Subject: Robot arm for our loading cells

Hello,

We build loading cells for forging and hardening shops and hire them out. The cells work three shifts among scale and quench water, and few customers treat them gently. We want our own six-axis industrial robot arm for them, 1,500 a year.

It must carry 40 kg, gripper included, and reach 2.55 m from its upright axis to the wrist centre. The load's centre can lie 150 mm in front of the tool flange and 100 mm off its middle. We need at least 150°/s on the three main axes and 220°/s on the wrist axes, and a return to a taught point within 0.1 mm. The arm must work all round. It must also pass a part overhead from a machine in front to one behind, because the sides are often walled. With its gripper it must stay under 500 kg for our lifting gear. Protection is to be IP67.

Please include a small air gripper for round blanks of 55 to 60 mm and up to 2 kg. It must not drop them when the air fails. Customers' own grippers need an ISO 9409-1-80-6-M8 flange.

Our floor plate has six M16 threads. Measured from the upright axis, two lie 220 mm in front and 200 mm apart. Two lie 70 mm and two 160 mm behind, each pair 444 mm apart. The pair at 70 mm has 25 mm locating sleeves. Our cabinet supplies 400 V servo drives of up to 16 A continuous per axis, and 24 V. Air is at 6 bar. A fitter must be able to free any single axis by hand while the drives are off.

We can pay about €20,000 per arm without the cabinet. The maker is a foundry with its own machine shop. It can't grind gear teeth or age-harden aluminium castings.

Regards,
Cell engineering

---

**What the load asks of each joint**

The load's centre lies at most √(285² + 100²) = 302 mm from the wrist centre, with the flange 135 mm out. That is 40 × 9.81 × 0.302 = 119 Nm on axes 4 and 5, or about 126 Nm with the tilting parts. Axis 6 sees 40 × 9.81 × 0.1 = 39 Nm.

At the elbow the load brings 40 × 9.81 × 1.584 = 622 Nm, and the forearm's own weight raises this to about 980 Nm. At the shoulder, load and arm together ask an estimated 2,780 Nm at full stretch. This joint sets the mass budget. One kilogram at the wrist costs it 23 Nm; one halfway along the lower arm costs 5 Nm.

**Passing the work overhead**

I set the lower arm at 1,095 mm and the forearm at 1,270 mm, with the forearm's line 175 mm above the elbow axis. With the shoulder 175 mm in front of axis 1, the reach is 175 + 1,095 + 1,282 = 2,552 mm.

A parallel rod would let the elbow motor sit low. But the elbow must swing 180° to pass work overhead, and a parallelogram locks where its links line up. So the elbow gets its own drive, with a range of −180° to +75°. A lower arm between two elbow cheeks would stand in the forearm's way. Mine stands beside the arm's plane, with its seats 120 mm to the right. About 130 kg then hangs 0.18 m beside it and twists it with 230 Nm, so it is a closed box with 8 mm walls.

**Three large joints, two of them hollow**

Cycloidal reducers with built-in main bearings serve as the joints themselves. Axes 1 and 3 use hollow ones, so cables can pass through the middle; the motor stands beside the axis and drives a centre wheel.

- Axis 1: 110/26 × 35 = 148:1. The 345 mm reducer limits it to 1,960 Nm rated and 4,900 Nm peak. With an estimated 640 kg m² stretched out, that reaches 175°/s in about 0.4 s.
- Axis 3: 126/30 × 36.75 = 154:1, giving 1,170 Nm against 980.
- Axis 2: the hollow unit of axis 1 fails here, with 1,960 Nm against 2,780. A solid reducer only 325 mm across bears 3,136 Nm. With a 23 Nm, 16 A motor at 153:1, the joint gives 2,900 Nm after losses. The price is a cable loop outside the shoulder.

At 175°/s motor 2 turns at 4,460 rpm, of 4,600 allowed.

**A wrist with its motors on board**

Shafts through the forearm would keep the wrist motors near the elbow, but they would be long, one inside the other, with bearings of their own. Two 60 mm motors in the wrist's neck weigh 3.2 kg together and cost the shoulder about 66 Nm. I accept that, also for the price.

Axis 5 runs through a bevel pair and two spur pairs, 95.6:1, and gives 135 Nm against 126. Axis 6 runs at motor speed through mitre gears and a toothed belt to an 80:1 strain wave reducer on the tilting part, so only the motor's torque crosses axis 5. It gives 80 Nm against 39. Its crossed rollers may see an estimated 156 Nm in lasting duty. The load puts up to 82 Nm on them, so it may see 1.9 g, weight included.

**Gears that can't be ground**

A third hollow reducer would suit axis 4, but the price speaks for four spur gears: 128/12 × 108/12 = 96:1, for 200 Nm against 126. Flanks left as hardened run out, so the play must be set at assembly. The layshaft sits in two eccentric cups, and axis 5's idler on an eccentric pin. Both are turned from outside until the last mesh has 0.08 mm of play.

The forearm turns on a hollow steel shaft in two ball bearings 228 mm apart. The payload alone puts 40 × 9.81 × 1,510 / 228 = 2.6 kN on the front one. A 1,300 N wave spring takes up the play of both.

**Iron below the elbow, aluminium above**

Base, frame and lower arm are ductile iron, where mass costs the drives little and stiffness counts. The small tilt housing is iron too. Elbow housing, nose, forearm and wrist fork are A356, used as cast since it can't be aged.

The forearm tube is 105 mm across. At axis 1's peak with the lower arm upright, I estimate 3,230 Nm at its root and 2.9 kN of side force. Where the root's flare ends, the tube is 108 mm across, and 3,230 − 2,900 × 0.11 = 2,910 Nm remains. With 6.4 mm of wall, 49.5 cm³ would see 59 MPa to and fro there, barely under the 60 MPa I allow for lasting load. As-cast metal scatters more than that, and a crack would drop the load. So the wall is 9.2 mm there, which gives 65 cm³ and 45 MPa, and it thins to 6 mm toward the wrist. That adds 0.7 kg, and 11 Nm at the shoulder. The tube still has to be fatigue-tested.

Cored sand castings suit the foundry, and 1,500 sets a year would hardly pay for steel dies for aluminium pieces up to 0.7 m long. Each casting therefore gets draft, openings for its cores and stock on its machined faces. Both wrist covers come from one casting. The elbow's rear cover carries no load and is moulded in ABS. Shafts without teeth are turned from 42CrMo4, gears hobbed from 16MnCr5, and lids and brackets cut from sheet.

**Stopping after a full turn**

A fixed 38 mm stud against the frame's 50 mm lug would cost (50 + 38) / 209 rad = 24° of the turn. A pin that swings 25° to either side gives that back, and stops the arm just past ±180°. It bends to absorb ½ × 640 × 3.05² = 3.0 kJ, of an estimated 4.2 kJ before it would clear the lug. Polyurethane buffers stop axes 2 and 3. Axes 4 to 6 have no hard stops and rely on the controller.

**Cables, hoses and water**

The harness rises through axis 1, loops round the shoulder, climbs inside the lower arm, passes through axis 3 and runs down the middle of the forearm, where its length has to take up axis 4's twist. ±400° over 1,036 mm makes 386° per metre; the cables must be shown to bear that, or axis 4's range must shrink. Steel sleeves and lip seals keep the oil out of these ways. From the shoulder on, air runs outside, because hoses wear and must be quick to change.

Gear rooms, motors and the base's electrical box are sealed. The cable ways between them stay open and drain through weep holes. A board in the base reads the six resolvers and counts turns on a battery. Another has six buttons, each freeing one brake.

**The gripper**

A bought parallel gripper with closing springs and a piloted check valve carries two fingers with 120° vees, which suit rounds of 51 to 63 mm. A post and a beam set it 72 mm off the flange's middle.

**Building and servicing**

Frame, lower arm, elbow, forearm and wrist are built on benches and joined in that order. Once the gripper's hoses and the forearm's harness tie behind the elbow cover are freed, the wrist comes off with eight M8 screws, and its plugs are then pulled. Six screws free the elbow cover, with motors 3 and 4 behind it. The gear rooms have oil plugs, and the sync notches at each joint take a gauge plate for zeroing.

**Check against the brief**

- Payload 40 kg: met on rated torque at axes 3, 4 and 6, but not shown at axis 2 (2,780 of 2,900 Nm) and axis 5 (126 of 135 Nm). Margins this thin need weighed parts and measured losses. An axis that falls short needs a higher ratio, for which your speeds leave room. For axis 6's rollers, the controller keeps a load with its centre at the brief's limits under 1.9 g in lasting duty.
- Reach: met, 2,552 mm.
- Speed: met for short moves, 175°/s on the main axes and 250°/s or more on the wrist. Lifting at full stretch, axis 2 then asks 2,780 × 3.05 = 8.5 kW of a 7.2 kW motor, and axis 3 asks 980 × 3.05 = 3.0 kW of a 3 kW motor, both before losses. They give that only for seconds.
- Working all round and overhead: met, ±180° on axis 1 and −180° on axis 3.
- Return within 0.1 mm: to be tested where weight holds the gears to one flank. Where the load changes flank it is missed: 0.08 mm at the 75 mm radius of axis 5's last wheel becomes at least 0.14 mm at the flange. Axes 4 and 5 need bought ground gears in every mesh, at a higher price. Their play together must stay well under 0.1 × 75 / 135 = 0.056 mm at the last wheel, to be measured on a warm arm, whose aluminium draws the steel gears apart. At 40 K that alone brings 88 × 40 × 0.00001 × 2 × tan 20° = 0.026 mm, so each mesh's share still has to be worked out. No weight holds axis 1 to a flank, and the 0.12 mm of play at its centre wheel alone makes 0.12 / 110 / 35 × (2,552 + 135) = 0.08 mm at the flange. So the controller brings it to each taught point from the same side, which is still to be tested.
- Mass under 500 kg: met, about 446 kg as drawn, with gripper.
- IP67: missed for the arm as a whole, since the cable ways are open. To be tested for gear rooms, motors and electrical box. Do cable ways that drain suit you, or must they be sealed too, at a cost in seals and weight?
- Blanks of 55 to 60 mm: met. Holding 2 kg without air: to be tested at rest and in hard stops that the drives brake; missed where the brakes alone stop the arm, until trials with the air cut prove it. The springs' 75 N per jaw give 2.31 × 75 × 0.15 = 26 N of grip against 20 N of weight, which is enough at rest but not in a hard stop. So a piloted check valve on the gripper's ports, with a hand vent for the fitter, traps the air, whose 200 N per jaw give 2.31 × 200 × 0.15 = 69 N. The controller keeps the blank under 3 g, weight included, which asks 2 × 3 × 9.81 = 59 N. It can't do so when the brakes alone stop the arm. How hard they stop it must be worked out; above 69 / (2 × 9.81) = 3.5 g the blank needs a stronger gripper.
- Flange, floor plate, 400 V and 16 A, 6 bar: met, with six M8 on 80 mm, six 18 mm holes over your threads, two of them with 25 mm seats, and no motor above 16 A.
- Freeing one axis by hand: met, as long as 24 V is present. The arm must be propped or slung first, or it drops.
- Three shifts: life not shown. The hours of bearings and reducers and the motors' heat must be worked out from your cells' cycle.
- Price of €20,000: not costed. Castings, machining and bought parts, ground gears included, have to be priced before release. Spur gears on axis 4, motors in the wrist, shared cover castings and bought reducers serve it.

These weak spots stay open. A full-speed run into axis 3's stop destroys its buffer, which must become larger. Axis 2's stop has only 8 mm of polyurethane round its post, so the post's load must be worked out, and the stop is still to be tested at full speed. The stop pin is replaced after a hit. The rear forearm bearing reaches its whole static rating at axis 1's peak, and needs a stronger bearing or a lower peak. The gripper's hose loops bend to an estimated 32 mm, where the hose allows 30; they must be measured, and lengthened if they bend tighter. They are wearing parts. Some cast edges need deburring by hand.

The model that follows doesn't have the ground gears of axes 4 and 5 yet. We can't release the arm until the forearm has passed its fatigue test and the gripper has kept hold of its blank in hard stops with the air cut. The finer gears must also be in, and the return tested on a warm arm, before we can promise you 0.1 mm. The torque of axes 2 and 5 and the weak spots above must be settled before release too.

design.py (build123d, millimetres) builds the pieces and their assembly, and ends with product, the parts list, where each made piece names the folder of its shop programs. Its other words: bodies: what moves as one, the first standing still; joins: how the copies of a body hold; joints: a tree, each at 0 in the pose drawn; couples: gears, screws, belts and cables; followers: pushed along until they touch; order: each copy with the way it comes from, and how far; show: about six seconds of the product at work; stands: false if it is held, hung or bolted down; mounted: what a wall, door or bench holds; pushed: stays until it is moved on; yearly: how many are made in a year; spec: the ratings, loads, sizes and flows of such a product; drives: what moves each axis; tools: tool points with their payload; harnesses: wires and cables with their ends, holds and runs, cut to length; tolerances: datums, sizes and fits that matter, by piece. Part 1 of 5:

FILE: design.py
"""Six-axis industrial robot arm, 40 kg at 2.55 m, with an air gripper."""
import math
from collections import namedtuple
from functools import cache

from build123d import *


# ---------------------------------------------------------------- Ways to give sizes
# An outline is a list of circles (x, y, r), anticlockwise, joined by tangents; r < 0 is an inside corner.
# A machined feature stands at a place whose z points out of the metal; stock is the raw metal above it.
Flat = namedtuple("Flat", "name at outline stock band", defaults=(4, 0))
Pocket = namedtuple("Pocket", "name at outline depth stock band", defaults=(0, 0))
Bore = namedtuple("Bore", "name at d depth cored lead stock", defaults=(0, 0, 0))
Holes = namedtuple("Holes", "name at spots d depth kind through", defaults=("drill", False))
Spotfaces = namedtuple("Spotfaces", "name at spots d stock")
Contour = namedtuple("Contour", "name at outline depth stock")
Groove = namedtuple("Groove", "name at outline width depth", defaults=(2, 1.15))  # for a 1.5 mm O-ring
Turned = namedtuple("Turned", "outside inside", defaults=((),))
Spur = namedtuple("Spur", "module teeth z0 z1 shift", defaults=(0,))
Bevel = namedtuple("Bevel", "module teeth mate width shift", defaults=(0,))
Key = namedtuple("Key", "width height length shaft z")
Bolts = namedtuple("Bolts", "d length spots")
Bearing = namedtuple("Bearing", "bore outside width")
Seal = namedtuple("Seal", "shaft outside width")

PITCH = {3: 0.5, 4: 0.7, 5: 0.8, 6: 1, 8: 1.25, 10: 1.5, 12: 1.75, 16: 2}
CLEAR = {3: 3.4, 4: 4.5, 5: 5.5, 6: 6.6, 8: 9, 10: 11, 12: 13.5, 16: 17.5}
HEAD = {3: 5.5, 4: 7, 5: 8.5, 6: 10, 8: 13, 10: 16, 12: 18, 16: 24}
HEAD_SEAT = {5: 10, 6: 11, 8: 16, 10: 17, 12: 22, 16: 27}
HEX_KEY = {3: 2.5, 4: 3, 5: 4, 6: 5, 8: 6, 10: 8, 12: 10, 16: 14}
SLIP, TIGHT, SNUG, BACKLASH = 0.05, 0.03, 0.01, 0.06  # play of a pilot, interference of a hub and of a bearing, thinning of a tooth
SEAL_LEAD, NOTCH = (1.75, 3.5), 4  # the cone over which a seal's lip slides onto its track; the width of a sync notch
FLIP = Rot(180, 0, 0)


def facing(origin, normal, x_dir):
    return Plane(origin, x_dir=x_dir, z_dir=normal).location


def up(z):
    return Pos(0, 0, z)


def spin(angle):
    return Rot(0, 0, angle)


def front(x, y=0, z=0):
    """A face that looks along +x; its sketch has (y, z)."""
    return facing((x, y, z), (1, 0, 0), (0, 1, 0))


def back(x, y=0, z=0):
    """A face that looks along -x; its sketch has (-y, z)."""
    return facing((x, y, z), (-1, 0, 0), (0, -1, 0))


def left(y, x=0, z=0):
    """A face that looks along +y; its sketch has (x, -z)."""
    return facing((x, y, z), (0, 1, 0), (1, 0, 0))


def right(y, x=0, z=0):
    """A face that looks along -y; its sketch has (x, z)."""
    return facing((x, y, z), (0, -1, 0), (1, 0, 0))


def point(at, x=0, y=0, z=0):
    return [round(v, 3) for v in (at * Pos(x, y, z)).position]


def way(at, x=0, y=0, z=1):
    return [round(v, 6) for v in (at * Pos(x, y, z)).position - at.position]


def polar(r, angle, x=0, y=0):
    return x + r * math.cos(math.radians(angle)), y + r * math.sin(math.radians(angle))


def ring(d, count, start=0):
    return tuple(polar(d / 2, start + 360 * k / count) for k in range(count))


def grid(xs, ys):
    return tuple((x, y) for x in xs for y in ys)


def disc(d, x=0, y=0):
    return [(x, y, d / 2)]


def oblong(x0, x1, y0, y1, r):
    return [(x1 - r, y0 + r, r), (x1 - r, y1 - r, r), (x0 + r, y1 - r, r), (x0 + r, y0 + r, r)]


def centred(width, height, r, x=0, y=0):
    return oblong(x - width / 2, x + width / 2, y - height / 2, y + height / 2, r)


def grown(outline, by):
    return [(x, y, r + by) for x, y, r in outline]


def steps(z, *lands, edge=0.5, way=1):
    """The (radius, z) line of a stepped shaft from z on; a land is (diameter, where it ends). Open corners are chamfered; a seal's track has a cone at its "start" or "end"."""
    line = []
    for k, (d, end, *lead) in enumerate(lands):
        drops = [way * (d - lands[j][0]) / 2 if 0 <= j < len(lands) else 2 * edge for j in (k - 1, k + 1)]
        first, last = (SEAL_LEAD if side in lead else (edge, edge) if drop > edge + 0.1 and end - z > 2 * edge else (0, 0) for side, drop in zip(("start", "end"), drops))
        line += [(d / 2 - way * first[0], z), (d / 2, z + first[1]), (d / 2, end - last[1]), (d / 2 - way * last[0], end)]
        z = end
    return tuple(dict.fromkeys(line))


def bores(z, *lands, edge=0.5):
    return steps(z, *lands, edge=edge, way=-1)


def journal(bearing):
    return bearing.bore + SNUG  # k5


def housing_bore(bearing):
    return bearing.outside - SNUG  # M7


def tip(gear):
    return gear.module * (gear.teeth + 2 + 2 * gear.shift)


def centres(pinion, wheel, play=2 * BACKLASH):
    """A mesh that is set by an eccentric stands closer, by what takes its play down to the one given."""
    return pinion.module * (pinion.teeth + wheel.teeth) / 2 - (BACKLASH - play / 2) / math.tan(math.radians(20))


# ---------------------------------------------------------------- Axes and links
SHOULDER_X, SHOULDER_Z = 175, 495
LOWER_ARM, ELBOW_OFFSET, FOREARM, FLANGE_OUT = 1095, 175, 1270, 135
ARM_SIDE = 120  # from the arm's plane to the lower arm's two seats
DECK_Z = 135  # seat of reducer 1
POSE = {1: 0, 2: -27, 3: 9, 4: 0, 5: 108, 6: 0}
RANGE = {1: (-180, 180), 2: (-90, 150), 3: (-180, 75), 4: (-400, 400), 5: (-125, 120), 6: (-400, 400)}
SPEED = {1: 175, 2: 175, 3: 175, 4: 250, 5: 250, 6: 360}

SHOULDER = Pos(SHOULDER_X, 0, SHOULDER_Z) * Rot(0, POSE[2], 0)
ARM = SHOULDER * facing((0, -ARM_SIDE, 0), (0, -1, 0), (0, 0, 1))
ELBOW = SHOULDER * up(LOWER_ARM) * Rot(0, POSE[3], 0)
AXIS_4 = ELBOW * front(0, 0, ELBOW_OFFSET)
WRIST = ELBOW * Pos(FOREARM, 0, ELBOW_OFFSET)
TILT = WRIST * Rot(0, POSE[5], 0)
AXIS_6 = TILT * facing((0, 0, 0), (1, 0, 0), (0, 0, 1))
TOOL = AXIS_6 * up(FLANGE_OUT)

# ---------------------------------------------------------------- Servo motors: shaft along +z from the flange
Motor = namedtuple("Motor", "square length plate pilot spigot bolts journal shaft shoulder reach sockets")
SOCKET_D = {"M23 6": 28.5, "M17 6": 21.5, "M12 power 6": 18.5, "M12 12": 15.5}  # round metal sockets, IP67 when mated
LARGE_MOTOR = Motor(176, 250, 18, 114.3, 6, Bolts(12, 35, ring(200, 4, 45)), 35, 28, 12, 45, ("M23 6", "M12 12"))
SMALL_MOTOR = Motor(130, 185, 12, 110, 6, Bolts(8, 25, ring(145, 4, 45)), 30, 22, 12, 34, ("M17 6", "M12 12"))
FOREARM_MOTOR = Motor(80, 165, 8, 70, 5, Bolts(5, 16, ring(90, 4, 45)), 16, 14, 12, 26, ("M12 power 6", "M12 12"))
WRIST_MOTOR = Motor(60, 125, 7, 50, 3, Bolts(4, 12, ring(70, 4, 45)), 14, 12, 4, 20, FOREARM_MOTOR.sockets)
MOTOR_O_RING = 2.6
# A screw in the shaft's end draws a main motor's keyed pinion onto the shoulder, so that no press loads the motor's bearings
PINION_SCREW, INPUT_SCREW, SHAFT_TAP, SHAFT_SHORT = Bolts(8, 16, [(0, 0)]), Bolts(8, 55, [(0, 0)]), 16, 0.5

# ---------------------------------------------------------------- Main joints: z = 0 at the carrier's face, the motor toward +z and +x
Joint = namedtuple("Joint", "carrier body flange flange_z length ratio case_bolts carrier_bolts wall dowel "
                            "hub wheel_bolts wheel pinion key seal deck motor motor_z sunk", defaults=(0,))
LARGE = Joint(carrier=260, body=290, flange=345, flange_z=(40, 64), length=100, ratio=35,
              case_bolts=Bolts(12, 45, ring(318, 16, 11.25)), carrier_bolts=Bolts(16, 50, ring(190, 12, 15)), wall=24, dowel=(0, 112),
              hub=(84, 112), wheel_bolts=Bolts(6, 20, ring(98, 6)), wheel=Spur(2, 110, 104, 124), pinion=Spur(2, 26, 103, 125),
              key=Key(8, 7, 28, 28, 131), seal=Seal(70, 90, 10), deck=143, motor=LARGE_MOTOR, motor_z=160)
SMALL = Joint(carrier=176, body=200, flange=250, flange_z=(28, 48), length=76, ratio=36.75,
              case_bolts=Bolts(10, 30, ring(228, 12, 7.5)), carrier_bolts=Bolts(12, 35, ring(122, 12, 15)), wall=16, dowel=(0, 76),
              hub=(62, 86), wheel_bolts=Bolts(5, 16, ring(74, 6)), wheel=Spur(1.5, 126, 80, 96), pinion=Spur(1.5, 30, 79, 97),
              key=Key(6, 6, 18, 22, 102), seal=Seal(50, 68, 8), deck=113, motor=SMALL_MOTOR, motor_z=125, sunk=10)
# Axis 2 has a solid reducer, which bears 1.6 times the torque of a hollow one of its size; its motor stands on the axis.
SOLID = LARGE._replace(carrier=245, body=284, flange=325, ratio=153, case_bolts=Bolts(12, 45, ring(304, 16, 11.25)), key=LARGE.key._replace(z=161), motor_z=190,
                       hub=None, wheel_bolts=None, wheel=None, pinion=None, seal=None)
GEAR_END, INPUT_STEM, INPUT_TIP = (200, 125), 22, 104  # the solid reducer's spur stage across and where it ends; its input gear across and where it starts
JOINT_1 = up(DECK_Z) * spin(180)
JOINT_2 = left(-ARM_SIDE, SHOULDER_X, SHOULDER_Z)
JOINT_3 = left(-ARM_SIDE) * spin(180)  # in the elbow housing
OIL_DECK, OIL_PLUGS = up(LARGE.deck - 1), (((-10, -118), (30, 126)), (polar(137, -95), polar(137, -150)))
DRAIN_D, DRAIN_PORT, DRAIN_DROP = 8, (0, -112), 11.5  # axis 1 drains through its reducer's carrier and the base's deck
BASE_DRAIN, FRAME_DRAIN = left(196, 0, DECK_Z - DRAIN_DROP), left(56, SHOULDER_X, SHOULDER_Z - 149)
SYNC_ANGLE, CARRIER_TURN = -135, {1: 0, 2: 90, 3: -90}  # a joint's sync notch beside the case, and how far on it lies from the carrier's x
CARRIER_RIM, SLEEVE_FLANGE, STOCK = 5, 4, 3

# ---------------------------------------------------------------- Base
BASE_BACK, BASE_TOP, BOX_TOP, FOOT = -420, 196, 168, 30
FOOT_OUTLINE = [(211, -100, 45), (211, 100, 45), (-40, 196, 60), (-160, 216, 40), (-275, 175, -40), (-413, 125, 10),
                (-413, -125, 10), (-275, -175, -40), (-160, -216, 40), (-40, -196, 60)]
FLOOR_HOLES, GUIDE_HOLES = grid([220], [-100, 100]) + grid([-160], [-222, 222]), grid([-70], [-222, 222])
HATCH, HATCH_Z, HATCH_BOLTS = disc(356), 9, Bolts(5, 12, ring(338, 6, 30))
PANEL_AT, PANEL, PANEL_OPENING = back(BASE_BACK, 0, 86), centred(236, 144, 10), centred(200, 108, 14)
PANEL_BOLTS = Bolts(5, 12, grid([-109, 0, 109], [-63, 63]))
LID_AT, LID, LID_OPENING = Pos(-308, 0, BOX_TOP), centred(186, 216, 12), centred(150, 180, 14)
LID_BOLTS = Bolts(5, 12, grid([-84, 84], [-98, -33, 33, 98]))
SHEET, GASKET, OIL_GASKET, SHIM = 2, 1, 0.5, 0.5  # shims are picked at assembly, to set end play, preload and backlash
POWER_SOCKET, POWER_CUTOUT, POWER_BOLTS = (-26, 18), (112, 36), Bolts(4, 12, grid([-65, 65], [-16, 16]))  # size 24B bulkhead housing
POWER_MODULES, PIN_ROWS = [14.7 * (k - 2.5) for k in range(6)], (-12, -4, 4, 12)  # three modules of four 40 A contacts, three of eight 16 A contacts
POWER_PINS, INLET_D, INLET_DEPTH = grid(POWER_MODULES[:3], PIN_ROWS) + grid([x + side for x in POWER_MODULES[3:] for side in (-3, 3)], PIN_ROWS), 20, 14
LINK_SOCKET, USER_SOCKET, AIR_INLET, EARTH_STUD, EARTH_LUG = (72, -12), (34, -26), (72, 30), (-82, -28), 1
BOARD, BOARD_HOLE = 1.6, 3.2
MEASURING_BOARD, MEASURING_HOLES = (110, 160), grid([-49, 49], [-74, 74])
BRAKE_BOARD, BRAKE_HOLES, BUTTONS = (60, 150), grid([-24, 24], [-69, 0, 69]), grid([-10], [-55, -33, -11, 11, 33, 55])
BOARD_FLOOR, SPACER = Pos(-305, 0, 20), 10
BRAKE_X, BUTTON_D, STANDOFF, BATTERY_X, BATTERY_STUDS = -32, 10, 10, 42, Bolts(4, 10, grid([0], [-42, 42]))
GUARD_X, GUARD, GUARD_BOLTS = BRAKE_X + BUTTONS[0][0], 4, Bolts(5, 16, grid([0], [-98, 98]))
WEEP_ANGLES, WEEP_D = (-105, -35, 35, 105), 10
BASE_CLIP = Pos(-140, 0, 80) * FLIP
TRANSIT_AT, TRANSIT_D, TRANSIT_WALL = back(-208, 0, 64), 60, 24
STOP_PIVOT, STOP_PIN_D, STOP_PIN_ENDS, STOP_SWING = front(228.4, 0, 72), 38, (-34, 143), 25  # the pin bends, and takes 4.2 kJ before it would clear the lug
STOP_SCREW, STOP_THREAD, STOP_SLOT, STOP_TOWER = (12, 40), (10, 16), STOP_PIN_D + 0.4, (76, 110)  # shoulder and thread across and long; the tower's half width and top

# ---------------------------------------------------------------- Frame
# z, x0, x1, end radius, bulge to the left and to the right
FRAME_NECK = [(215, 40, 172, 50, 100, 96), (258, 46, 197, 53, 128, 120), (305, 48, 252, 53, 116, 84), (350, 44, 284, 44, 80, 48), (400, 44, 304, 28, 46, 30), (450, 40, 310, 12, 15, 14)]
NECK_WALL, NECK_FLOOR, NECK_WINDOW = 22, 289, disc(34, 136, 304)  # the core's window lies where the arm's moment strains the neck least, and drains it
MOTOR_PAD, MOTOR_HOLE = 228, 104  # the seat of motor 2 across, and its cored hole
DECK_PAD_HALF, DECK_PAD_CORNER, DECK_PAD_DRAFT = 85, 13, 1.6  # the pad that holds the threads of motor 1
PIN_LUG, PIN_LUG_HALF = [(-196, 183, 3), (-187, 196, -6), (-171, 205, 3), (-171, 280, 3), (-222, 273, 10), (-229, 183, 3)], 25  # under motor 1's pad; it meets the stop pin
FRAME_CLIP, DECK_CLIP = left(80, 26, 405) * spin(-90), Pos(20, -136, 276) * spin(-90)
STOP_RADIUS, STOP_LUG, STOP_REACH, STOP_OVERRUN = 203, (28, 56), 44, 18
STOP_POST, DAMPER_D, DAMPER_FLOOR = (38, 34), 56, 4  # the post across and high
SHOULDER_DAMPERS = tuple(polar(STOP_RADIUS, 90 - end - way * STOP_OVERRUN) for end, way in zip(RANGE[2], (-1, 1)))
SHOULDER_FACE = right(SOLID.flange_z[1] - ARM_SIDE, SHOULDER_X, SHOULDER_Z)

# ---------------------------------------------------------------- Lower arm: x along it, y to the rear, z outward
ARM_WALL, ARM_PARTING, ARM_HUBS, ARM_BELLY, ARM_WAIST = 8, 48, (152, 105), (335, 156), (900, 93)
ARM_HOLLOW = (160, 130)  # hub radii; place and half width
# height at axis 2, height at axis 3, how far the hubs' and the beam's outline are drawn in
ARM_ROWS = [(0, 0, 20, 34), (8, 8, 9, 20), (24, 24, 2, 6), (ARM_PARTING, ARM_PARTING, 0, 0), (82, 72, 3, 7), (114, 95, 11, 27), (134, 110, 26, 52)]
Hub = namedtuple("Hub", "x joint top opening cover bolts")
SHOULDER_HUB = Hub(0, SOLID, 140, 226, 258, Bolts(5, 12, ring(243, 6, 30)))
ELBOW_HUB = Hub(LOWER_ARM, SMALL, 114, 150, 180, Bolts(5, 12, ring(166, 6, 30)))
ARM_WINDOWS, ARM_WINDOW, ARM_CLIP_Z = (450, 705), (72, 46, 10), 96
LOOP_CLIP, CONDUIT_CLIP = Pos(235, 15, 132), Pos(965, 0, 116) * spin(-12)
ARM_ENTRY, ARM_WEEPS = centred(90, 40, 19, 335, 4), (100, 140, 180, 220, 260)  # the harness's way in through the outer face; drains round the shoulder hub

# ---------------------------------------------------------------- Elbow housing and cover: x along the forearm, origin on axis 3
SEAM_X, GEAR_WALL, NOSE_X, ELBOW_WALL, COVER_WALL = -35, (25, 52), 95, 8, 3.5
# x, top, bottom, right and left side of the upper block, right and left side of the lower block, underside of the upper block, upper and lower corner radius
ELBOW_ROWS = [(SEAM_X, 318, -118, -110, 148, -70, 208, 96, 52, 46), (0, 320, -120, -112, 150, -72, 210, 94, 54, 48), (40, 316, -112, -111, 149, -71, 205, 95, 66, 54),
              (72, 304, -90, -109, 147, -69, 192, 97, 88, 62), (92, 286, -58, -106, 144, -65, 170, 101, 106, 68)]
COVER_ROWS = [ELBOW_ROWS[0], (-60, 317, -114, -109, 147, -69, 207, 97, 52, 46), (-110, 314, -105, -106, 145, -67, 205, 99, 52, 46), (-180, 308, -85, -100, 141, -63, 200, 102, 52, 44),
              (-234, 298, -63, -90, 135, -54, 192, 106, 52, 44), (-266, 278, -42, -75, 125, -40, 180, 111, 50, 40), (-283, 246, -14, -52, 106, -18, 158, 120, 42, 32)]
COVER_BOLTS = Bolts(6, 16, ((-100, 240), (20, 308), (138, 258), (198, 62), (198, -62), (70, -108)))  # y, z
COVER_LUG, COVER_WASHER, COVER_GATE = 4, (12, 6.4, 0, 1.6), (20, COVER_ROWS[0][2] + COVER_WALL / 2)
COVER_PANEL, PANEL_SINK = [(-84, 152, 16), (-84, 248, 16), (-310, 256, 16), (-310, 144, 16)], 3  # x, z of the sunk panel on the right
ELBOW_TOP, ELBOW_PADS = up(330), grid([0], [-32, 68])  # tapped bosses for the user's equipment
COVER_DRAIN = disc(8, 70, -4)  # y, z
COVER_HOLE = 7  # ISO 273 coarse, for the scatter of the moulding's shrinkage
COVER_FILLET = 2  # inside, where the screw channels meet the skin
ELBOW_OIL, NOSE_OIL = (front(106, -28), grid([0], [-16, 16])), (polar(128, -46),)
COLLAR_D, COLLAR_Z = 274, 8
# A flared foot leads the forearm's side moment from the gear wall into the barrel: its y and z, and how far it has grown at each x
WALL_FOOT, WALL_FLARE = oblong(-50, -9, 86, 104, 8), ((-25, 0), (2, 7), (17, 18), (GEAR_WALL[0], 30))
BLOCK_AT, BLOCK_R, BLOCK_HEIGHT, BLOCK_GRIP = 142.5, 114, 26, 10  # the stop of axis 3, dowelled to the reducer's case under two of its bolts
BLOCK_BOLTS, BLOCK_DOWELS = (Bolts(d, length, (polar(BLOCK_R, 90 - arc), polar(BLOCK_R, 90 + arc))) for d, length, arc in ((10, 50, 15), (12, 40, 5)))
BLOCK_SEAT, BLOCK_DOWEL_DEPTH = up(SMALL.flange_z[0]) * FLIP * spin(-BLOCK_AT - 90), 21
PAD, PAD_STEM, PAD_R, PAD_ARC, PAD_Z = (21, 24, 36), (8, 6), 113, 31, 14.5  # a buffer wide, high and long, its stem, and where its middle lies
PAD_GAP, LUG_HEIGHT = 2, 25  # the lower arm's lug covers a buffer's whole face, and meets it so far past the range
BLOCK_END = [(*polar(r, 90 - PAD_ARC + math.degrees(math.asin((PAD[2] / 2 + 3) / r))), 3) for r in (106, 122.5)]
BLOCK = [*BLOCK_END, (0, 0, 125), *((-x, y, r) for x, y, r in BLOCK_END[::-1]), (0, 0, -102.5)]
BLOCK_ENDS = [spin(-PAD_ARC) * front(-PAD[2] / 2, PAD_R, PAD_Z), spin(PAD_ARC) * back(PAD[2] / 2, PAD_R, PAD_Z)]
LUG_ARCS = [(r, 180 - (RANGE[3][1] - RANGE[3][0]) / 2 - PAD_ARC - math.degrees(math.asin((PAD[2] / 2 + PAD_GAP + 3) / r))) for r in (107, 122)]
MOTOR_4_PINION, LAY_WHEEL = Spur(0.8, 12, 53, 65, 0.4), Spur(0.8, 128, 54, 64, -0.4)
LAY_PINION, TUBE_WHEEL = Spur(1.5, 12, 68, 94, 0.4), Spur(1.5, 108, 70, 92, -0.4)
LAY_ANGLE, MOTOR_4_ANGLE = -38, 68
SET_PLAY = (0.08, 0.07)  # of the last mesh of axes 4 and 5, and of axis 5's last but one; it takes 0.1 of runout, and is set at the tightest place of a turn
LAY_AT = polar(centres(LAY_PINION, TUBE_WHEEL, SET_PLAY[0]), LAY_ANGLE)
CUP_D, CUP_LENGTH, CUP_WALL, CUP_THROW, STEM_D, SEAL_NUT = 26, 19, 8, 0.3, 8, (13, 6.5)  # two eccentric cups carry the layshaft
CUP_AT = polar(-CUP_THROW, LAY_ANGLE + 90, *LAY_AT)
MOTOR_4_AT = polar(centres(MOTOR_4_PINION, LAY_WHEEL), MOTOR_4_ANGLE, *LAY_AT)
GEAR_CHAMBER = [(0, 0, 86), (*LAY_AT, 56)]
NOSE_OUTLINE, NOSE_CORD = grown(GEAR_CHAMBER, 19), grown(GEAR_CHAMBER, 2.5)
NOSE_BOLTS = Bolts(8, 40, tuple(polar(96, a) for a in (38, 80, 122, 164, 206, 257)) + tuple(polar(66, a, *LAY_AT) for a in (-92, -38, 16)))
NOSE_DOWELS = (polar(96, 143), polar(66, -10, *LAY_AT))
NOSE_SEAT, NOSE_END, CAP_END, TUBE_FLANGE, TUBE_START = 113, 281, 292, 302, 313
CAP_BOLTS, TUBE_BOLTS, TUBE_DOWEL = Bolts(5, 16, ring(125, 6, 30)), Bolts(8, 25, ring(126, 12, 15)), (56, 0)
TUBE_SEAT, HARD_WASHER = 326, (15, 8.4, 0, 1.6)
SEAT_SLOT = 110, 6  # root circle and width of the slots that face the floors of the forearm's bolt pockets and leave the ribs between them standing
FLANGE_ROOT = 7  # the fillet between the hollow shaft and its flange
ELBOW_BRACKETS = (back(GEAR_WALL[0], 0, ELBOW_OFFSET), back(GEAR_WALL[0], 62, 112) * spin(180))
VALVE_AT, VALVE, VALVE_BOLTS = front(NOSE_X, 62, -5), (64, 56, 34), Bolts(5, 40, grid([-25, 25], [0]))
VALVE_NIPPLE, HOSE_D, TOOL_HOSE_D, HOSE_IN = 12, 8, 6, 9
# An angle beside the valve clamps the conduit and the gripper's hoses: z out of the housing, its foot toward +y.
ANGLE_AT, ANGLE_SHEET, ANGLE_WIDTH, ANGLE_FOOT, ANGLE_LENGTH = facing((NOSE_X, 98, -5), (1, 0, 0), (0, 0, -1)), 4, 90, 36, 150
ANGLE_BOLTS, ANGLE_PAD = Bolts(6, 16, grid([-20, 20], [22])), centred(62, 36, 6, 0, 20)
ANGLE_CLIPS = {"conduit": facing((16, 0, ANGLE_LENGTH - 10), (0, -1, 0), (0, 0, -1)), "hose": facing((-18, 0, ANGLE_LENGTH - 10), (0, -1, 0), (0, 0, 1))}
VALVE_PORTS = {name: Pos(x, y, VALVE[2] + VALVE_NIPPLE) for name, x, y in (("air", -9, -16), ("coil", 9, -16), ("open", -9, 16), ("shut", 9, 16))}

# ---------------------------------------------------------------- Forearm: (radius, distance from axis 3)
WRIST_X = 1000
TUBE_D, TUBE_WALL, ROOT_BORE, WRIST_FLANGE, WRIST_BORE = 105, 6, 90, (166, 14), 132  # the bore narrows toward the root, where the as-cast wall is strained most
TUBE_LINE = [(71, 325), (54.5, 378, 300), (TUBE_D / 2, 640), (TUBE_D / 2, 903, 500), (67, 980)]  # a third number blends the corner
WRIST_BOLTS, WRIST_DOWEL = Bolts(8, 35, ring(150, 8, 22.5)), (0, 75)
WRIST_PILOT = WRIST_BORE - 2 * SLIP  # its play takes up the error of the dowel's place
STRAPS, STRAP_EYE = ((420, 53.4), (890, 53.3)), 14  # place, radius

# ---------------------------------------------------------------- Wrist: origin where axes 4, 5 and 6 meet
NECK_X = WRIST_X - FOREARM
CHEEK = [(0, 0, 96), (-112, 0, 54)]
NECK_ROWS = [(-240, 150, 150, 71), (-205, 150, 146, 60), (-165, 151, 146, 46), (-105, 151, 156, 36), (-40, 150, 172, 30)]  # x, width, height, corner
FORK_GAP, CHEEK_FLOOR, BELT_FLOOR, CHEEK_FACE, COVER_ROOF, COVER_TOP, THROAT_R = 44, 62, 70, 78, 88, 101, 46.5
WIDE_GAP, FORK_HUB = 55, [(0, 0, 56), (-84, 0, 8)]  # outside the hubs the fork's gap opens for the flange of reducer 6
FORK_PAD = oblong(-100, -61, -30, 30, 8)  # between hub and throat, round the idler's pin and the belt roller's screw
NECK_VENT, NECK_OIL = right(-74, -215), [at * Pos(-152, 0, 70) for at in (Pos(), FLIP)]  # the motor bay breathes; the bevels' room has a plug above and below
# Axis 5: a bevel pair and two spur pairs in the left cheek, 95.6:1. The idler stands off their line, so that its eccentric pin closes both spur meshes.
MOTOR_BEVEL, CROWN = Bevel(1.5, 10, 50, 9, 0.35), Bevel(1.5, 50, 10, 9, -0.35)
CROWN_PINION, IDLER_WHEEL = Spur(1.25, 16, 78, 87.5, 0.2), Spur(1.25, 52, 79, 86.9, -0.2)
IDLER_PINION, FINAL_WHEEL = Spur(1.5, 17, 63, 79, 0.3), Spur(1.5, 100, 63, 77, -0.3)
IDLER_TEETH = IDLER_PINION._replace(z1=IDLER_WHEEL.z1)
IDLER_ANGLE, PIN_THROW, PIN_TURN, PIN_COLLAR, PIN_SEAT = 168, 0.8, 10, (20, 87, 90), 97
IDLER_AT, CROWN_REACH = polar(centres(IDLER_PINION, FINAL_WHEEL, SET_PLAY[0]), IDLER_ANGLE), centres(CROWN_PINION, IDLER_WHEEL, SET_PLAY[1])
PIN_AT, CROWN_ANGLE = polar(-PIN_THROW, PIN_TURN, *IDLER_AT), 180 + math.degrees(math.asin(IDLER_AT[1] / CROWN_REACH))
CROWN_X = polar(CROWN_REACH, CROWN_ANGLE, *IDLER_AT)[0]
# Axis 6: a mitre pair, a toothed belt in the right cheek and a second mitre pair, all 1:1, bring the motor's speed to a reducer that carries the flange.
MITRE, ROLL_RATIO = Bevel(1.5, 20, 20, 6), 80
PULLEY_D, PULLEY_TEETH, PULLEY_Z, BELT_WIDTH, BELT_BACK = 30.7, 20, (71, COVER_ROOF), 9, 1.7  # 5M profile
ROLLER_AT, ROLLER_D, ROLLER_THROW, ROLLER_SEAT = (-72, 22.5), 32, 3, 76
BELT_Z, ROLLER_BOLT = sum(PULLEY_Z) / 2, Bolts(6, 25, [(ROLLER_THROW, 0)])
ROLL_D, ROLL_FLANGE, ROLL_PILOT, ROLL_HUB, ROLL_RECESS, ROLL_END, ROLL_FACE = 86, (107, 92), 67, 60, 20, 114, 116  # a housed strain wave unit of size 25
ROLL_BOLTS, HUB_BOLTS, HUB_DOWEL = Bolts(5, 30, ring(96, 10, 18)), Bolts(6, 16, ring(36, 8, 22.5)), (25, 0)
CHEEK_POCKET = [(0, 0, 79), (CROWN_X, 0, 22)]
IDLER_ROOM = [(*IDLER_AT, 35.5), CHEEK_POCKET[1], (IDLER_AT[0], -IDLER_AT[1], 35.5)]
SIDE_BOLTS = Bolts(5, 20, tuple(polar(87, a) for a in (-105, -63, -21, 21, 63, 105)) + grid([-72], [-65, 65]) + grid([-138], [-36, 36]))
SIDE_DOWELS, SIDE_SEAT, CHEEK_SQUEEZE = grid([-156, 87], [0]), 89, 0.1
SIDE_OIL, SIDE_OIL_Z, OIL_WAYS = ((-60, 0),), 98, grid([CROWN_X + 15], [-23, 23])  # the ways join the left cheek to the bevels' room
MOTOR_PLATE_X, MOTOR_PLATE, MOTOR_SPREAD, PINION_PASSAGE = -176, 10, 30.5, 34
APEX, BEVEL_BACK, CROWN_RECESS = CROWN_X - MOTOR_PLATE_X + MOTOR_PLATE, 21, (54, 8.5)  # from the bevels' apex to a motor's flange, and to the back of a gear's hub
CROWN_HUB, CROWN_NOSE, MITRE_HUB, SPLINE_D = 28, -8, 22, 26  # the crown wheel's hub reaches past the apex; the idler's spline over its tips
PLATE_BOLTS, PLATE_DOWEL = Bolts(5, 20, grid([-12, 12], [-46, 46])), (0, -48)
TILT_HALF, TILT_BACK, TILT_NOSE, TILT_PILOT, TILT_ROOM = 43, -38, 72, 34, centred(68, 58, 5)
TILT_ROWS = ((TILT_BACK - STOCK, 46, 10), (0, 47, 12), (30, 44, 20), (62, 39.5, 30))  # place, half height, corner
TILT_FLANGE, TILT_OIL = 61, (front(44, 0, 6), back(-44, 0, 6))  # where the flange for reducer 6 starts; fill and drain plugs
TILT_BOLTS, TILT_LID_BOLTS = Bolts(6, 30, ring(46, 8, 22.5)), Bolts(4, 10, grid([-39, 39], [-24, 24]))
FLANGE_D, FLANGE_PILOT, TOOL_BOLTS, TOOL_DOWEL = 100, 50, Bolts(8, 130, ring(80, 6, 30)), (40, 0)  # ISO 9409-1-80-6-M8
FLANGE_BACK, HUB_SEAT = 121, 122.5
BRACKET_LENGTH, WRIST_BRACKET_LENGTH, BRACKET_RISE, BRACKET_FOOT, BRACKET_WIDTH, BRACKET_CORNER = 215, 280, 33, (40, 54), 20, 3
BRACKET_BOLTS = Bolts(5, 10, PLATE_BOLTS.spots[1::2])

# ---------------------------------------------------------------- Gripper: z away from the flange
POST_D, POST_LENGTH, BEAM_THICK, GRIPPER_X = 104, 105, 58, 72
BEAM = [(GRIPPER_X, 0, 45), (0, 0, 54), (-62, 0, 34), (0, 0, 54)]
GRIPPER_D, GRIPPER_LENGTH, GRIPPER_BOLTS = 84, 78, Bolts(6, 30, grid([-12, 12], [-28, 28]))
FINGER_D, FINGER_LENGTH, FINGER_WEB, FINGER_GAP, JAW_STROKE = 80, 72, 10, 2, 8
GRIPPER_PILOT, GRIPPER_GRIP, BEAM_GRIP = 32, 20, 12
GRIPPER_PORTS = [Pos(x, GRIPPER_D / 2 + 14, 10) * FLIP for x in (-8, 8)]
CHECK_VALVE, CHECK_VENT = (centred(38, 32, 3, 0, 48), 14, 36), (8, 60, 67, left(0, 0, 27))  # it traps the closing air; the vent's button lets it out by hand
BEAM_FLANK = 90 + math.degrees(math.asin((BEAM[2][2] - BEAM[1][2]) / BEAM[2][0]))
BEAM_CLIP = spin(BEAM_FLANK) * facing((BEAM[1][2], 58.5, BEAM_THICK / 2), (1, 0, 0), (0, 0, 1))
BEAM_NOSE, POST_NOSE, BUFFER = front(GRIPPER_X + BEAM[0][2], 0, BEAM_THICK / 2), front(POST_D / 2 - 1.5, 0, 19), (20, 20, 10)  # a buffer across, high, and its stud
FINGER = [(FINGER_GAP + 3, -35, 3), (FINGER_GAP + 2, 0, FINGER_D / 2 - 2), (FINGER_GAP + 3, 35, 3)]
FINGER_VEE = [(5.2, -23, 9), (18.5, 0, 9), (5.2, 23, 9), (-12, 23, 9), (-12, -23, 9)]  # 120 degrees: grips round work of 51 to 63 mm
FINGER_BOLTS = Bolts(5, 20, grid([9, 21], [0]))

# ---------------------------------------------------------------- Bearings, seals, keys and clips
B6001, B6003, B61814, B61912, B61916 = Bearing(12, 28, 8), Bearing(17, 35, 10), Bearing(70, 90, 10), Bearing(60, 85, 13), Bearing(80, 110, 16)
SHRUNK = 0.06  # interference of a large ring in aluminium, which still grips 40 K warmer
RACE_GROOVE, LINER_D, PRELOAD_SPRING, SPRING_FREE = 1.5, 93, (84, 76, 4), 7  # the spring outside, inside and as it sits
NK1216, LONG_CAGE, SHORT_CAGE = Bearing(12, 19, 16), Bearing(10, 14, 13), Bearing(10, 14, 10)
REAR_SEAL, FRONT_SEAL, TILT_SEAL, BELT_SEAL, CROSS_SEAL = Seal(55, 75, 8), Seal(90, 110, 8), Seal(65, 80, 7), Seal(22, 35, 7), Seal(18, 28, 7)
TUBE_KEY, LAY_KEY, WRIST_KEY = Key(10, 8, 25, 65, 85), Key(4, 4, 12, 14, 61), Key(4, 4, 12, WRIST_MOTOR.shaft, 12)
CROWN_KEY, MITRE_KEY, PULLEY_KEY = Key(5, 5, 25, 16, 37), Key(3, 3, 8, 10, 17), Key(3, 3, 8, 12, 78)
O_RINGS = {"Large case": (285, 3), "Shoulder case": (279, 3), "Large sleeve": (78, 2), "Large motor": (111, 2), "Large drain": (10, 2), "Small case": (195, 3), "Small sleeve": (58, 2), "Small motor": (107, 2),
           "Forearm motor": (67, 2), "Wrist motor": (50, 1.5), "Cap": (110, 2), "Hub": (54, 1.5), "Roll": (76, 1.5)}
SHIMS = {"Mitre shim": (10, 16), "Crown shim": (16, 22), "Small shim": (20, 28), "Large shim": (84, 90)}
CLIP_BORE = {"base": 25, "frame": 14, "loop": 21, "arm": 18, "conduit": 21, "hose": 12}


def clip_screw(bore):
    """Where a P-clip's screw stands beside the bundle."""
    return 0, bore / 2 + 10


def clip_height(bore):
    return bore / 2 + 2.7


def strap_eye(r):
    return 0, -r - 2.5 - STRAP_EYE / 2


# ---------------------------------------------------------------- What boards and harness share
MOTOR_AMPS, BRAKE_AMPS = {1: 16, 2: 16, 3: 7, 4: 3, 5: 2.5, 6: 2.5}, {1: 0.8, 2: 0.8, 3: 0.6, 4: 0.4, 5: 0.3, 6: 0.3}
LINK_NETS, BRAKE_SUPPLY_NETS = ["+24V", "GND", "TX+", "TX-", "RX+", "RX-"], ["+24V_BRAKE", "0V", "RELEASE", "0V"]
RESOLVER_ROW = {n: (-24, 26 * (n - 3.5)) for n in POSE}


def resolver_nets(n):
    return [f"EXC_{'AB'[n > 3]}", "GND", f"SIN_P{n}", f"SIN_N{n}", f"COS_P{n}", f"COS_N{n}", f"PTC{n - 1}", f"PTC{n}" if n < 6 else "GND", "SCREEN"]


# ---------------------------------------------------------------- Turned pieces
def sleeve_bolts(j):
    return Bolts(5, 12, ring(j.seal.shaft + 24, 4, 45))


def sleeve_profile(j):
    d = j.seal.shaft
    return Turned(steps(-SLEEVE_FLANGE, (d + 36, 0), (d, j.deck + 6, "end"), edge=1), bores(-SLEEVE_FLANGE, (d - 7, j.deck + 6), edge=1))


def centre_wheel_profile(j):
    g = j.wheel
    return Turned(steps(g.z0, (tip(g), g.z1)), bores(g.z0, (j.hub[0], (g.z0 + g.z1) / 2), (tip(g) - 28, g.z1)))


def pinion_floor(j):
    """Where the bore for the motor's shaft ends, just clear of it."""
    return j.motor_z - j.motor.reach - SHAFT_SHORT


def pinion_washer(j):
    return j.motor.shaft + 6, 8.4, 0, 3


def pinion_profile(j):
    g, end = j.pinion, j.motor_z - j.motor.shoulder
    return Turned(steps(g.z0, (tip(g), g.z1), (j.motor.shaft + 16, end)), bores(g.z0, (pinion_washer(j)[0] + 3, pinion_floor(j)), (j.motor.shaft, end)))


def cone_point(g, height, inward=0):
    """(radius, z) of a bevel gear at a height over its pitch cone, so far in from the heel; the apex is at z = 0."""
    angle, slant = math.atan2(g.teeth, g.mate), g.module * math.hypot(g.teeth, g.mate) / 2
    share = 1 - inward / slant
    return share * (slant * math.sin(angle) + height * math.cos(angle)), share * (slant * math.cos(angle) - height * math.sin(angle))


def bevel_outside(g, hub, start, end):
    """Teeth between a front and a back cone, and a hub from start to end."""
    toe, heel = ([cone_point(g, g.module * (g.shift + height), inward) for height in (-1.5, 1)] for inward in (g.width, 0))
    return *toe, *heel[::-1], (heel[0][0], start), (hub / 2, start), (hub / 2, end)


HOLLOW_SHAFT = Turned(steps(20, (REAR_SEAL.shaft, 38, "start"), (journal(B61912), GEAR_WALL[1]), (TUBE_KEY.shaft + TIGHT, 100), (72, 248), (75, 261), (72, 265.5), (journal(B61916), NOSE_END),
                            (FRONT_SEAL.shaft, TUBE_FLANGE, "start"), (2 * TUBE_LINE[0][0], TUBE_START)), bores(20, (44, TUBE_START - 5), (90, TUBE_START), edge=1))
SHAFT_THREAD = dict(d=75, pitch=2, z0=248, z1=261)
LINER = Turned(steps(0, (LINER_D + SHRUNK, B61912.width)), bores(0, (B61912.outside + 0.04, B61912.width)))  # its fit in the housing closes the bore by 0.03
BEARING_CAP = Turned(steps(NOSE_END, (140, TUBE_FLANGE - 1)), bores(NOSE_END, (100, CAP_END - FRONT_SEAL.width), (FRONT_SEAL.outside, CAP_END), (128, TUBE_FLANGE - 1)))
TUBE_WHEEL_BLANK = Turned(steps(TUBE_WHEEL.z0, (tip(TUBE_WHEEL), TUBE_WHEEL.z1), (90, 100)), bores(TUBE_WHEEL.z0, (TUBE_KEY.shaft, 100)))
CUP_DEPTH, STEM_OUT, END_PLAY = NK1216.width + 0.5, SEAL_NUT[1] + 2, 0.1
LAYSHAFT = Turned(steps(GEAR_WALL[1] - CUP_DEPTH + END_PLAY, (NK1216.bore - SNUG, 53), (LAY_KEY.shaft + TIGHT, LAY_PINION.z0), (tip(LAY_PINION), LAY_PINION.z1),
                        (NK1216.bore - SNUG, NOSE_X + CUP_DEPTH - END_PLAY), edge=0.3))
LAY_WHEEL_BLANK = Turned(steps(LAY_WHEEL.z0, (tip(LAY_WHEEL), LAY_WHEEL.z1), (28, LAY_PINION.z0), edge=0.3), bores(LAY_WHEEL.z0, (LAY_KEY.shaft, LAY_PINION.z0)))
CUP_THREAD, PIN_THREAD = (dict(d=STEM_D, pitch=PITCH[STEM_D], z0=seat + STEM_OUT, z1=seat) for seat in (CUP_LENGTH + CUP_WALL, PIN_SEAT))
CUP = Turned(steps(0, (CUP_D - SNUG, CUP_LENGTH), (STEM_D, CUP_THREAD["z0"])))
IDLER_PIN = Turned(steps(CHEEK_FLOOR - 10, (STEM_D - SNUG, PIN_COLLAR[1]), (PIN_COLLAR[0], PIN_COLLAR[2]), (STEM_D - 2 * SNUG, PIN_THREAD["z0"])))
PIN_RACE, IDLER_RACE = Turned(steps(CHEEK_FLOOR + END_PLAY, (LONG_CAGE.bore - SNUG, PIN_COLLAR[1]), edge=0)), LONG_CAGE.outside + 0.02  # the wheel's press fit closes the idler's bore to size
BEVEL_SHOULDER, MITRE_FACE = BEVEL_BACK + SHIM, cone_point(MITRE, -1.5 * MITRE.module, MITRE.width)[1]
DRAW, CROWN_FIT, CROWN_COLLAR = 0.3, 0.02, (20, CHEEK_FLOOR + 2)  # a shaft ends so far inside what its end screw clamps; the crown wheel's interference; its bearing's shoulder
MITRE_END, MITRE_SEAT = round(MITRE_FACE + DRAW, 1), MITRE_KEY.shaft + SNUG
CROWN_SHAFT = Turned(steps(MOTOR_SPREAD + CROWN_NOSE + DRAW, (CROWN_KEY.shaft + CROWN_FIT, MOTOR_SPREAD + BEVEL_SHOULDER + DRAW), (journal(B6003), CHEEK_FLOOR), CROWN_COLLAR,
                           (16, CROWN_PINION.z0), (tip(CROWN_PINION), CROWN_PINION.z1), (16, COVER_ROOF), (journal(B6001), 96), edge=0.4))
IDLER_SHAFT = Turned(steps(IDLER_PINION.z0, (tip(IDLER_PINION), IDLER_PINION.z1), (SPLINE_D + TIGHT, IDLER_WHEEL.z1), edge=0.3), bores(IDLER_PINION.z0, (IDLER_RACE, IDLER_WHEEL.z1), edge=0.3))
IDLER_WHEEL_BLANK = Turned(steps(IDLER_WHEEL.z0, (tip(IDLER_WHEEL), IDLER_WHEEL.z1), edge=0.3), bores(IDLER_WHEEL.z0, (SPLINE_D - 3, IDLER_WHEEL.z1), edge=0.3))
HUB_START, HUB_BORE, TILT_WHEEL_WEB, TRUNNION_SEAT, END_SCREW, CROWN_SCREW = 36, 24, 71, 62, Bolts(4, 10, [(0, 0)]), Bolts(6, 16, [(0, 0)])
TILT_HUB = (TILT_PILOT - SLIP, TILT_HALF), (TILT_SEAL.shaft, CHEEK_FLOOR - B61814.width, "start"), (journal(B61814), CHEEK_FLOOR)  # the bearing passes the seal's track without touching it
TILT_WHEEL_BLANK = Turned(steps(HUB_START, *TILT_HUB, (76, FINAL_WHEEL.z0), (tip(FINAL_WHEEL), FINAL_WHEEL.z1)), bores(HUB_START, (HUB_BORE, TILT_WHEEL_WEB), (130, FINAL_WHEEL.z1)))
CROSS_SPACER, CROSS_FLOAT = (16, 20), 0.5  # a sleeve between the inner rings takes the end screw's pull; the outer bearing floats in its seat
CROSS_BEARINGS = PULLEY_Z[0] - 2 * B6001.width - CROSS_SPACER[1], PULLEY_Z[0] - B6001.width
TRUNNION_START, FLOATING_SEAT = CROSS_BEARINGS[0] - CROSS_SEAL.width - 1.5, B6001.outside + SNUG
TRUNNION = Turned(steps(TRUNNION_START, *TILT_HUB, (76, PULLEY_Z[0])),
                  bores(TRUNNION_START, (housing_bore(B6001), CROSS_BEARINGS[0] + B6001.width), (HUB_BORE, CROSS_BEARINGS[1] - CROSS_FLOAT), (FLOATING_SEAT, PULLEY_Z[0])))
CROSS_SHAFT = Turned(steps(MITRE_END, (MITRE_SEAT, BEVEL_SHOULDER), (CROSS_SEAL.shaft, CROSS_BEARINGS[0], "end"), (journal(B6001), PULLEY_Z[1] - 2 * DRAW), edge=0.3))
BELT_SHAFT = Turned(steps(MOTOR_SPREAD + MITRE_END, (MITRE_SEAT, MOTOR_SPREAD + BEVEL_SHOULDER), (journal(B6003), CHEEK_FLOOR), (BELT_SEAL.shaft, PULLEY_Z[0], "end"),
                          (journal(B6001), 96), edge=0.3))
TOOL_FLANGE = Turned(steps(ROLL_FACE - 3, (ROLL_RECESS - SNUG, ROLL_FACE), (ROLL_HUB, FLANGE_BACK), (FLANGE_D, FLANGE_OUT)))
MOTOR_PLATE_BLANK = Turned(steps(0, (WRIST_BORE - 0.15, MOTOR_PLATE)))
STOP_PIN = Turned(steps(STOP_PIN_ENDS[0], (STOP_PIN_D, STOP_PIN_ENDS[1]), edge=1))
POST = Turned(steps(-5, (FLANGE_PILOT - SLIP, 0), (POST_D, POST_LENGTH), (FLANGE_PILOT - SLIP, POST_LENGTH + 5), edge=1), bores(-5, (40, POST_LENGTH + 5)))


# ---------------------------------------------------------------- Sketches and bodies
def corners(outline):
    """Start, middle and end of each arc of an outline."""
    normals = [math.degrees(math.atan2(b[1] - a[1], b[0] - a[0]) - math.acos((a[2] - b[2]) / math.dist(a[:2], b[:2])))
               for a, b in zip(outline, outline[1:] + outline[:1])]
    arcs = []
    for (x, y, r), before, after in zip(outline, normals[-1:] + normals, normals):
        turn = (after - before) % 360 if r > 0 else -((before - after) % 360)
        arcs.append([polar(r, before + turn * share, x, y) for share in (0, 0.5, 1)])
    return arcs


def sketch_of(outline, at=Pos()):
    if len(outline) == 1:
        edges = [Edge.make_circle(outline[0][2], Plane((*outline[0][:2], 0)))]
    else:
        arcs = corners(outline)
        edges = [edge for arc, following in zip(arcs, arcs[1:] + arcs[:1]) for edge in (Edge.make_three_point_arc(*arc), Edge.make_line(arc[2], following[0]))]
    return Face(Wire(edges)).moved(at)


def prism(outline, z0, z1, at=Pos()):
    return Solid.extrude(sketch_of(outline, up(z0)), (0, 0, z1 - z0)).moved(at)


def rod(d, z0, z1, at=Pos()):
    return prism(disc(d), z0, z1, at)


def lofted(sections, ruled=False):
    """A solid through (outline, place) sections."""
    return Solid.make_loft([sketch_of(*s).outer_wire() for s in sections], ruled)


def boss(outline, z0, z1, at=Pos(), draft=2):
    """A drafted pad that has the outline at z1 and widens toward z0."""
    wide = grown(outline, abs(z1 - z0) * math.tan(math.radians(draft)))
    if len(outline) == 1:
        return revolved([(0, z0), (wide[0][2], z0), (outline[0][2], z1), (0, z1)], at * Pos(*outline[0][:2]))
    return lofted([(wide, at * up(z0)), (outline, at * up(z1))], ruled=True)

def half_section(points):
    """The face through (radius, z) points; a third number rounds that corner, and a list of points is a smooth curve."""
    runs = [[Vector(p[0], 0, p[1]) for p in (item if isinstance(item, list) else [item])] for item in points]
    edges = [Edge.make_spline(run) for run in runs if len(run) > 1] + [Edge.make_line(a[-1], b[0]) for a, b in zip(runs, runs[1:] + runs[:1])]
    face = Face(Wire(edges))
    for r, z, radius in (p for p in points if isinstance(p, tuple) and len(p) == 3):
        face = face.fillet_2d(radius, [face.vertices().sort_by_distance((r, 0, z))[0]])
    return face


def revolved(points, at=Pos()):
    return Solid.revolve(half_section(points), 360, Axis.Z).moved(at)


def turned_section(piece):
    inside = piece.inside or ((0, piece.outside[0][1]), (0, piece.outside[-1][1]))
    return half_section([*piece.outside, *inside[::-1]])


def drill_depth(holes):
    """How deep the drill's full diameter goes under a thread or a reamed hole."""
    if holes.through:
        return holes.depth
    return holes.depth + {"tap": 2.5 * PITCH.get(holes.d, 0), "ream": 0.6, "drill": 0}[holes.kind]


def drill_size(holes):
    return {"tap": round(holes.d - PITCH.get(holes.d, 0) + 0.01, 1), "ream": holes.d - 0.2, "drill": holes.d}[holes.kind]


def machine(features):
    """Cuts faces, pockets, bores and holes into the part that is being built."""
    for f in features:
        if isinstance(f, Flat):
            cuts = [prism(f.outline, 0, f.stock, f.at)]
        elif isinstance(f, Pocket):
            cuts = [prism(f.outline, -f.depth, f.stock, f.at)]
        elif isinstance(f, Bore):
            mouth = [(f.d / 2, -f.lead), (f.d / 2 + f.lead, 0)] if f.lead else [(f.d / 2, f.stock)]
            cuts = [revolved([(0, -f.depth), (f.d / 2, -f.depth), *mouth, (0, f.stock)], f.at)]
        elif isinstance(f, Contour):
            cuts = [prism(grown(f.outline, f.stock), -f.depth, 1, f.at) - prism(f.outline, -f.depth, 1, f.at)]
        elif isinstance(f, Groove):
            cuts = [prism(grown(f.outline, f.width / 2), -f.depth, 0, f.at) - prism(grown(f.outline, -f.width / 2), -f.depth, 0, f.at)]
        elif isinstance(f, Spotfaces):
            cuts = [rod(f.d, 0, f.stock, f.at * Pos(*spot)) for spot in f.spots]
        else:
            r, deep = drill_size(f) / 2, drill_depth(f)
            floor = [(0, -deep)] if f.through else [(0, -deep - r * math.tan(math.radians(20))), (r, -deep), (r, -f.depth)]
            hole = revolved(list(dict.fromkeys([*floor, (f.d / 2, -f.depth), (f.d / 2, 0), (0, 0)])))
            cuts = [hole.moved(f.at * Pos(*spot)) for spot in f.spots]
        add(cuts, mode=Mode.SUBTRACT)


def tapped(name, at, bolts, depth, through=False):
    return Holes(name, at, bolts.spots, bolts.d, depth, "tap", through)


def passing(name, at, bolts, depth):
    return Holes(name, at, bolts.spots, CLEAR[bolts.d], depth, "drill", True)


def head_seats(name, at, bolts, stock):
    return Spotfaces(name, at, bolts.spots, HEAD_SEAT[bolts.d], stock)


def mirrored(spots):
    """The same spots as a face sees them that is turned over about its x."""
    return tuple((x, -y) for x, y in spots)


def flank(module, teeth, shift, top):
    """(radius, half the tooth's angle) along a 20 degree involute flank, from the root to top modules over the pitch circle."""
    pitch, pressure = module * teeth / 2, math.radians(20)
    base, root, end = pitch * math.cos(pressure), pitch + module * (shift - 1.25), pitch + module * (shift + top)
    half = (module * (math.pi / 2 + 2 * shift * math.tan(pressure)) - BACKLASH) / (2 * pitch) + math.tan(pressure) - pressure
    start = max(base, root)
    radii = [start + (end - start) * share for share in (0, 0.4, 1)]
    line = [(r, math.degrees(half - math.tan(a := math.acos(base / r)) + a)) for r in radii]
    return [(root, line[0][1])] + line if start - root > 0.05 else line


def tooth_sketch(g):
    """All teeth of a spur gear at its lower face, one of them on +x."""
    line, edges = flank(g.module, g.teeth, g.shift, 1.05), []
    for k in range(g.teeth):
        angle = 360 * k / g.teeth
        rising, falling = [polar(r, angle - a) for r, a in line], [polar(r, angle + a) for r, a in line[::-1]]
        edges += [Edge.make_line(*rising[:2])] if len(line) == 4 else []
        edges += [Edge.make_three_point_arc(*rising[-3:]), Edge.make_line(rising[-1], falling[0]), Edge.make_three_point_arc(*falling[:3])]
        edges += [Edge.make_line(*falling[2:])] if len(line) == 4 else []
        edges.append(Edge.make_line(falling[-1], polar(line[0][0], angle + 360 / g.teeth - line[0][1])))
    return Face(Wire.make_circle(tip(g) / 2 + 2), [Wire(edges)]).moved(up(g.z0))


def cut_spur_teeth(g):
    extrude(tooth_sketch(g), amount=g.z1 - g.z0, dir=(0, 0, 1), mode=Mode.SUBTRACT)


def bevel_gap(g):
    """(half width, height over the pitch cone) up one flank of a tooth gap, at the heel."""
    teeth = g.teeth / math.cos(math.atan2(g.teeth, g.mate))
    spots = [polar(r, 180 / teeth - a) for r, a in flank(g.module, teeth, g.shift, 1.15)]
    return [(y, x - g.module * teeth / 2) for x, y in spots]


def cut_bevel_teeth(g):
    """Straight teeth that run to the apex, with a gap on +x."""
    sections = []
    for inward in (-0.2 * g.module, g.width + 0.2 * g.module):
        rising, falling = ([Vector(r, way * half * (1 - 2 * inward / g.module / math.hypot(g.teeth, g.mate)), z)
                            for half, height in bevel_gap(g)[::way] for r, z in [cone_point(g, height, inward)]] for way in (1, -1))
        straight, (r, z) = [*falling[2:], *rising[:-2]], cone_point(g, g.module * (1.5 + g.shift), inward)
        sections.append(Wire([Edge.make_three_point_arc(*rising[-3:]), Edge.make_three_point_arc(rising[-1], (r, 0, z), falling[0]), Edge.make_three_point_arc(*falling[:3]),
                              *(Edge.make_line(a, b) for a, b in zip(straight, straight[1:]))]))
    gap = Solid.make_loft(sections, True)
    add([gap.moved(spin(360 * k / g.teeth)) for k in range(g.teeth)], mode=Mode.SUBTRACT)


def key_floor(key):
    """The floor of a DIN 6885 keyseat, on the +x side of its shaft."""
    return facing((key.shaft / 2 - 0.6 * key.height, 0, key.z), (1, 0, 0), (0, 0, 1))


def key_outline(key):
    reach = (key.length - key.width) / 2
    return [(reach, 0, key.width / 2), (-reach, 0, key.width / 2)]


def keyseat(key):
    return Pocket("keyseat", key_floor(key), key_outline(key), 0, 0.6 * key.height + 0.1)


def keyway_top(key):
    return key.shaft / 2 + 0.4 * key.height + 0.2


def cut_hex_socket(across, top, depth):
    extrude(Face(Wire.make_polygon([(x, y, top) for x, y in ring(across / math.cos(math.radians(30)), 6)])), amount=-depth, mode=Mode.SUBTRACT)


def cut_keyway(key, start=-200):
    add(Solid.make_box(keyway_top(key), key.width, 400, Plane((0, -key.width / 2, start))), mode=Mode.SUBTRACT)
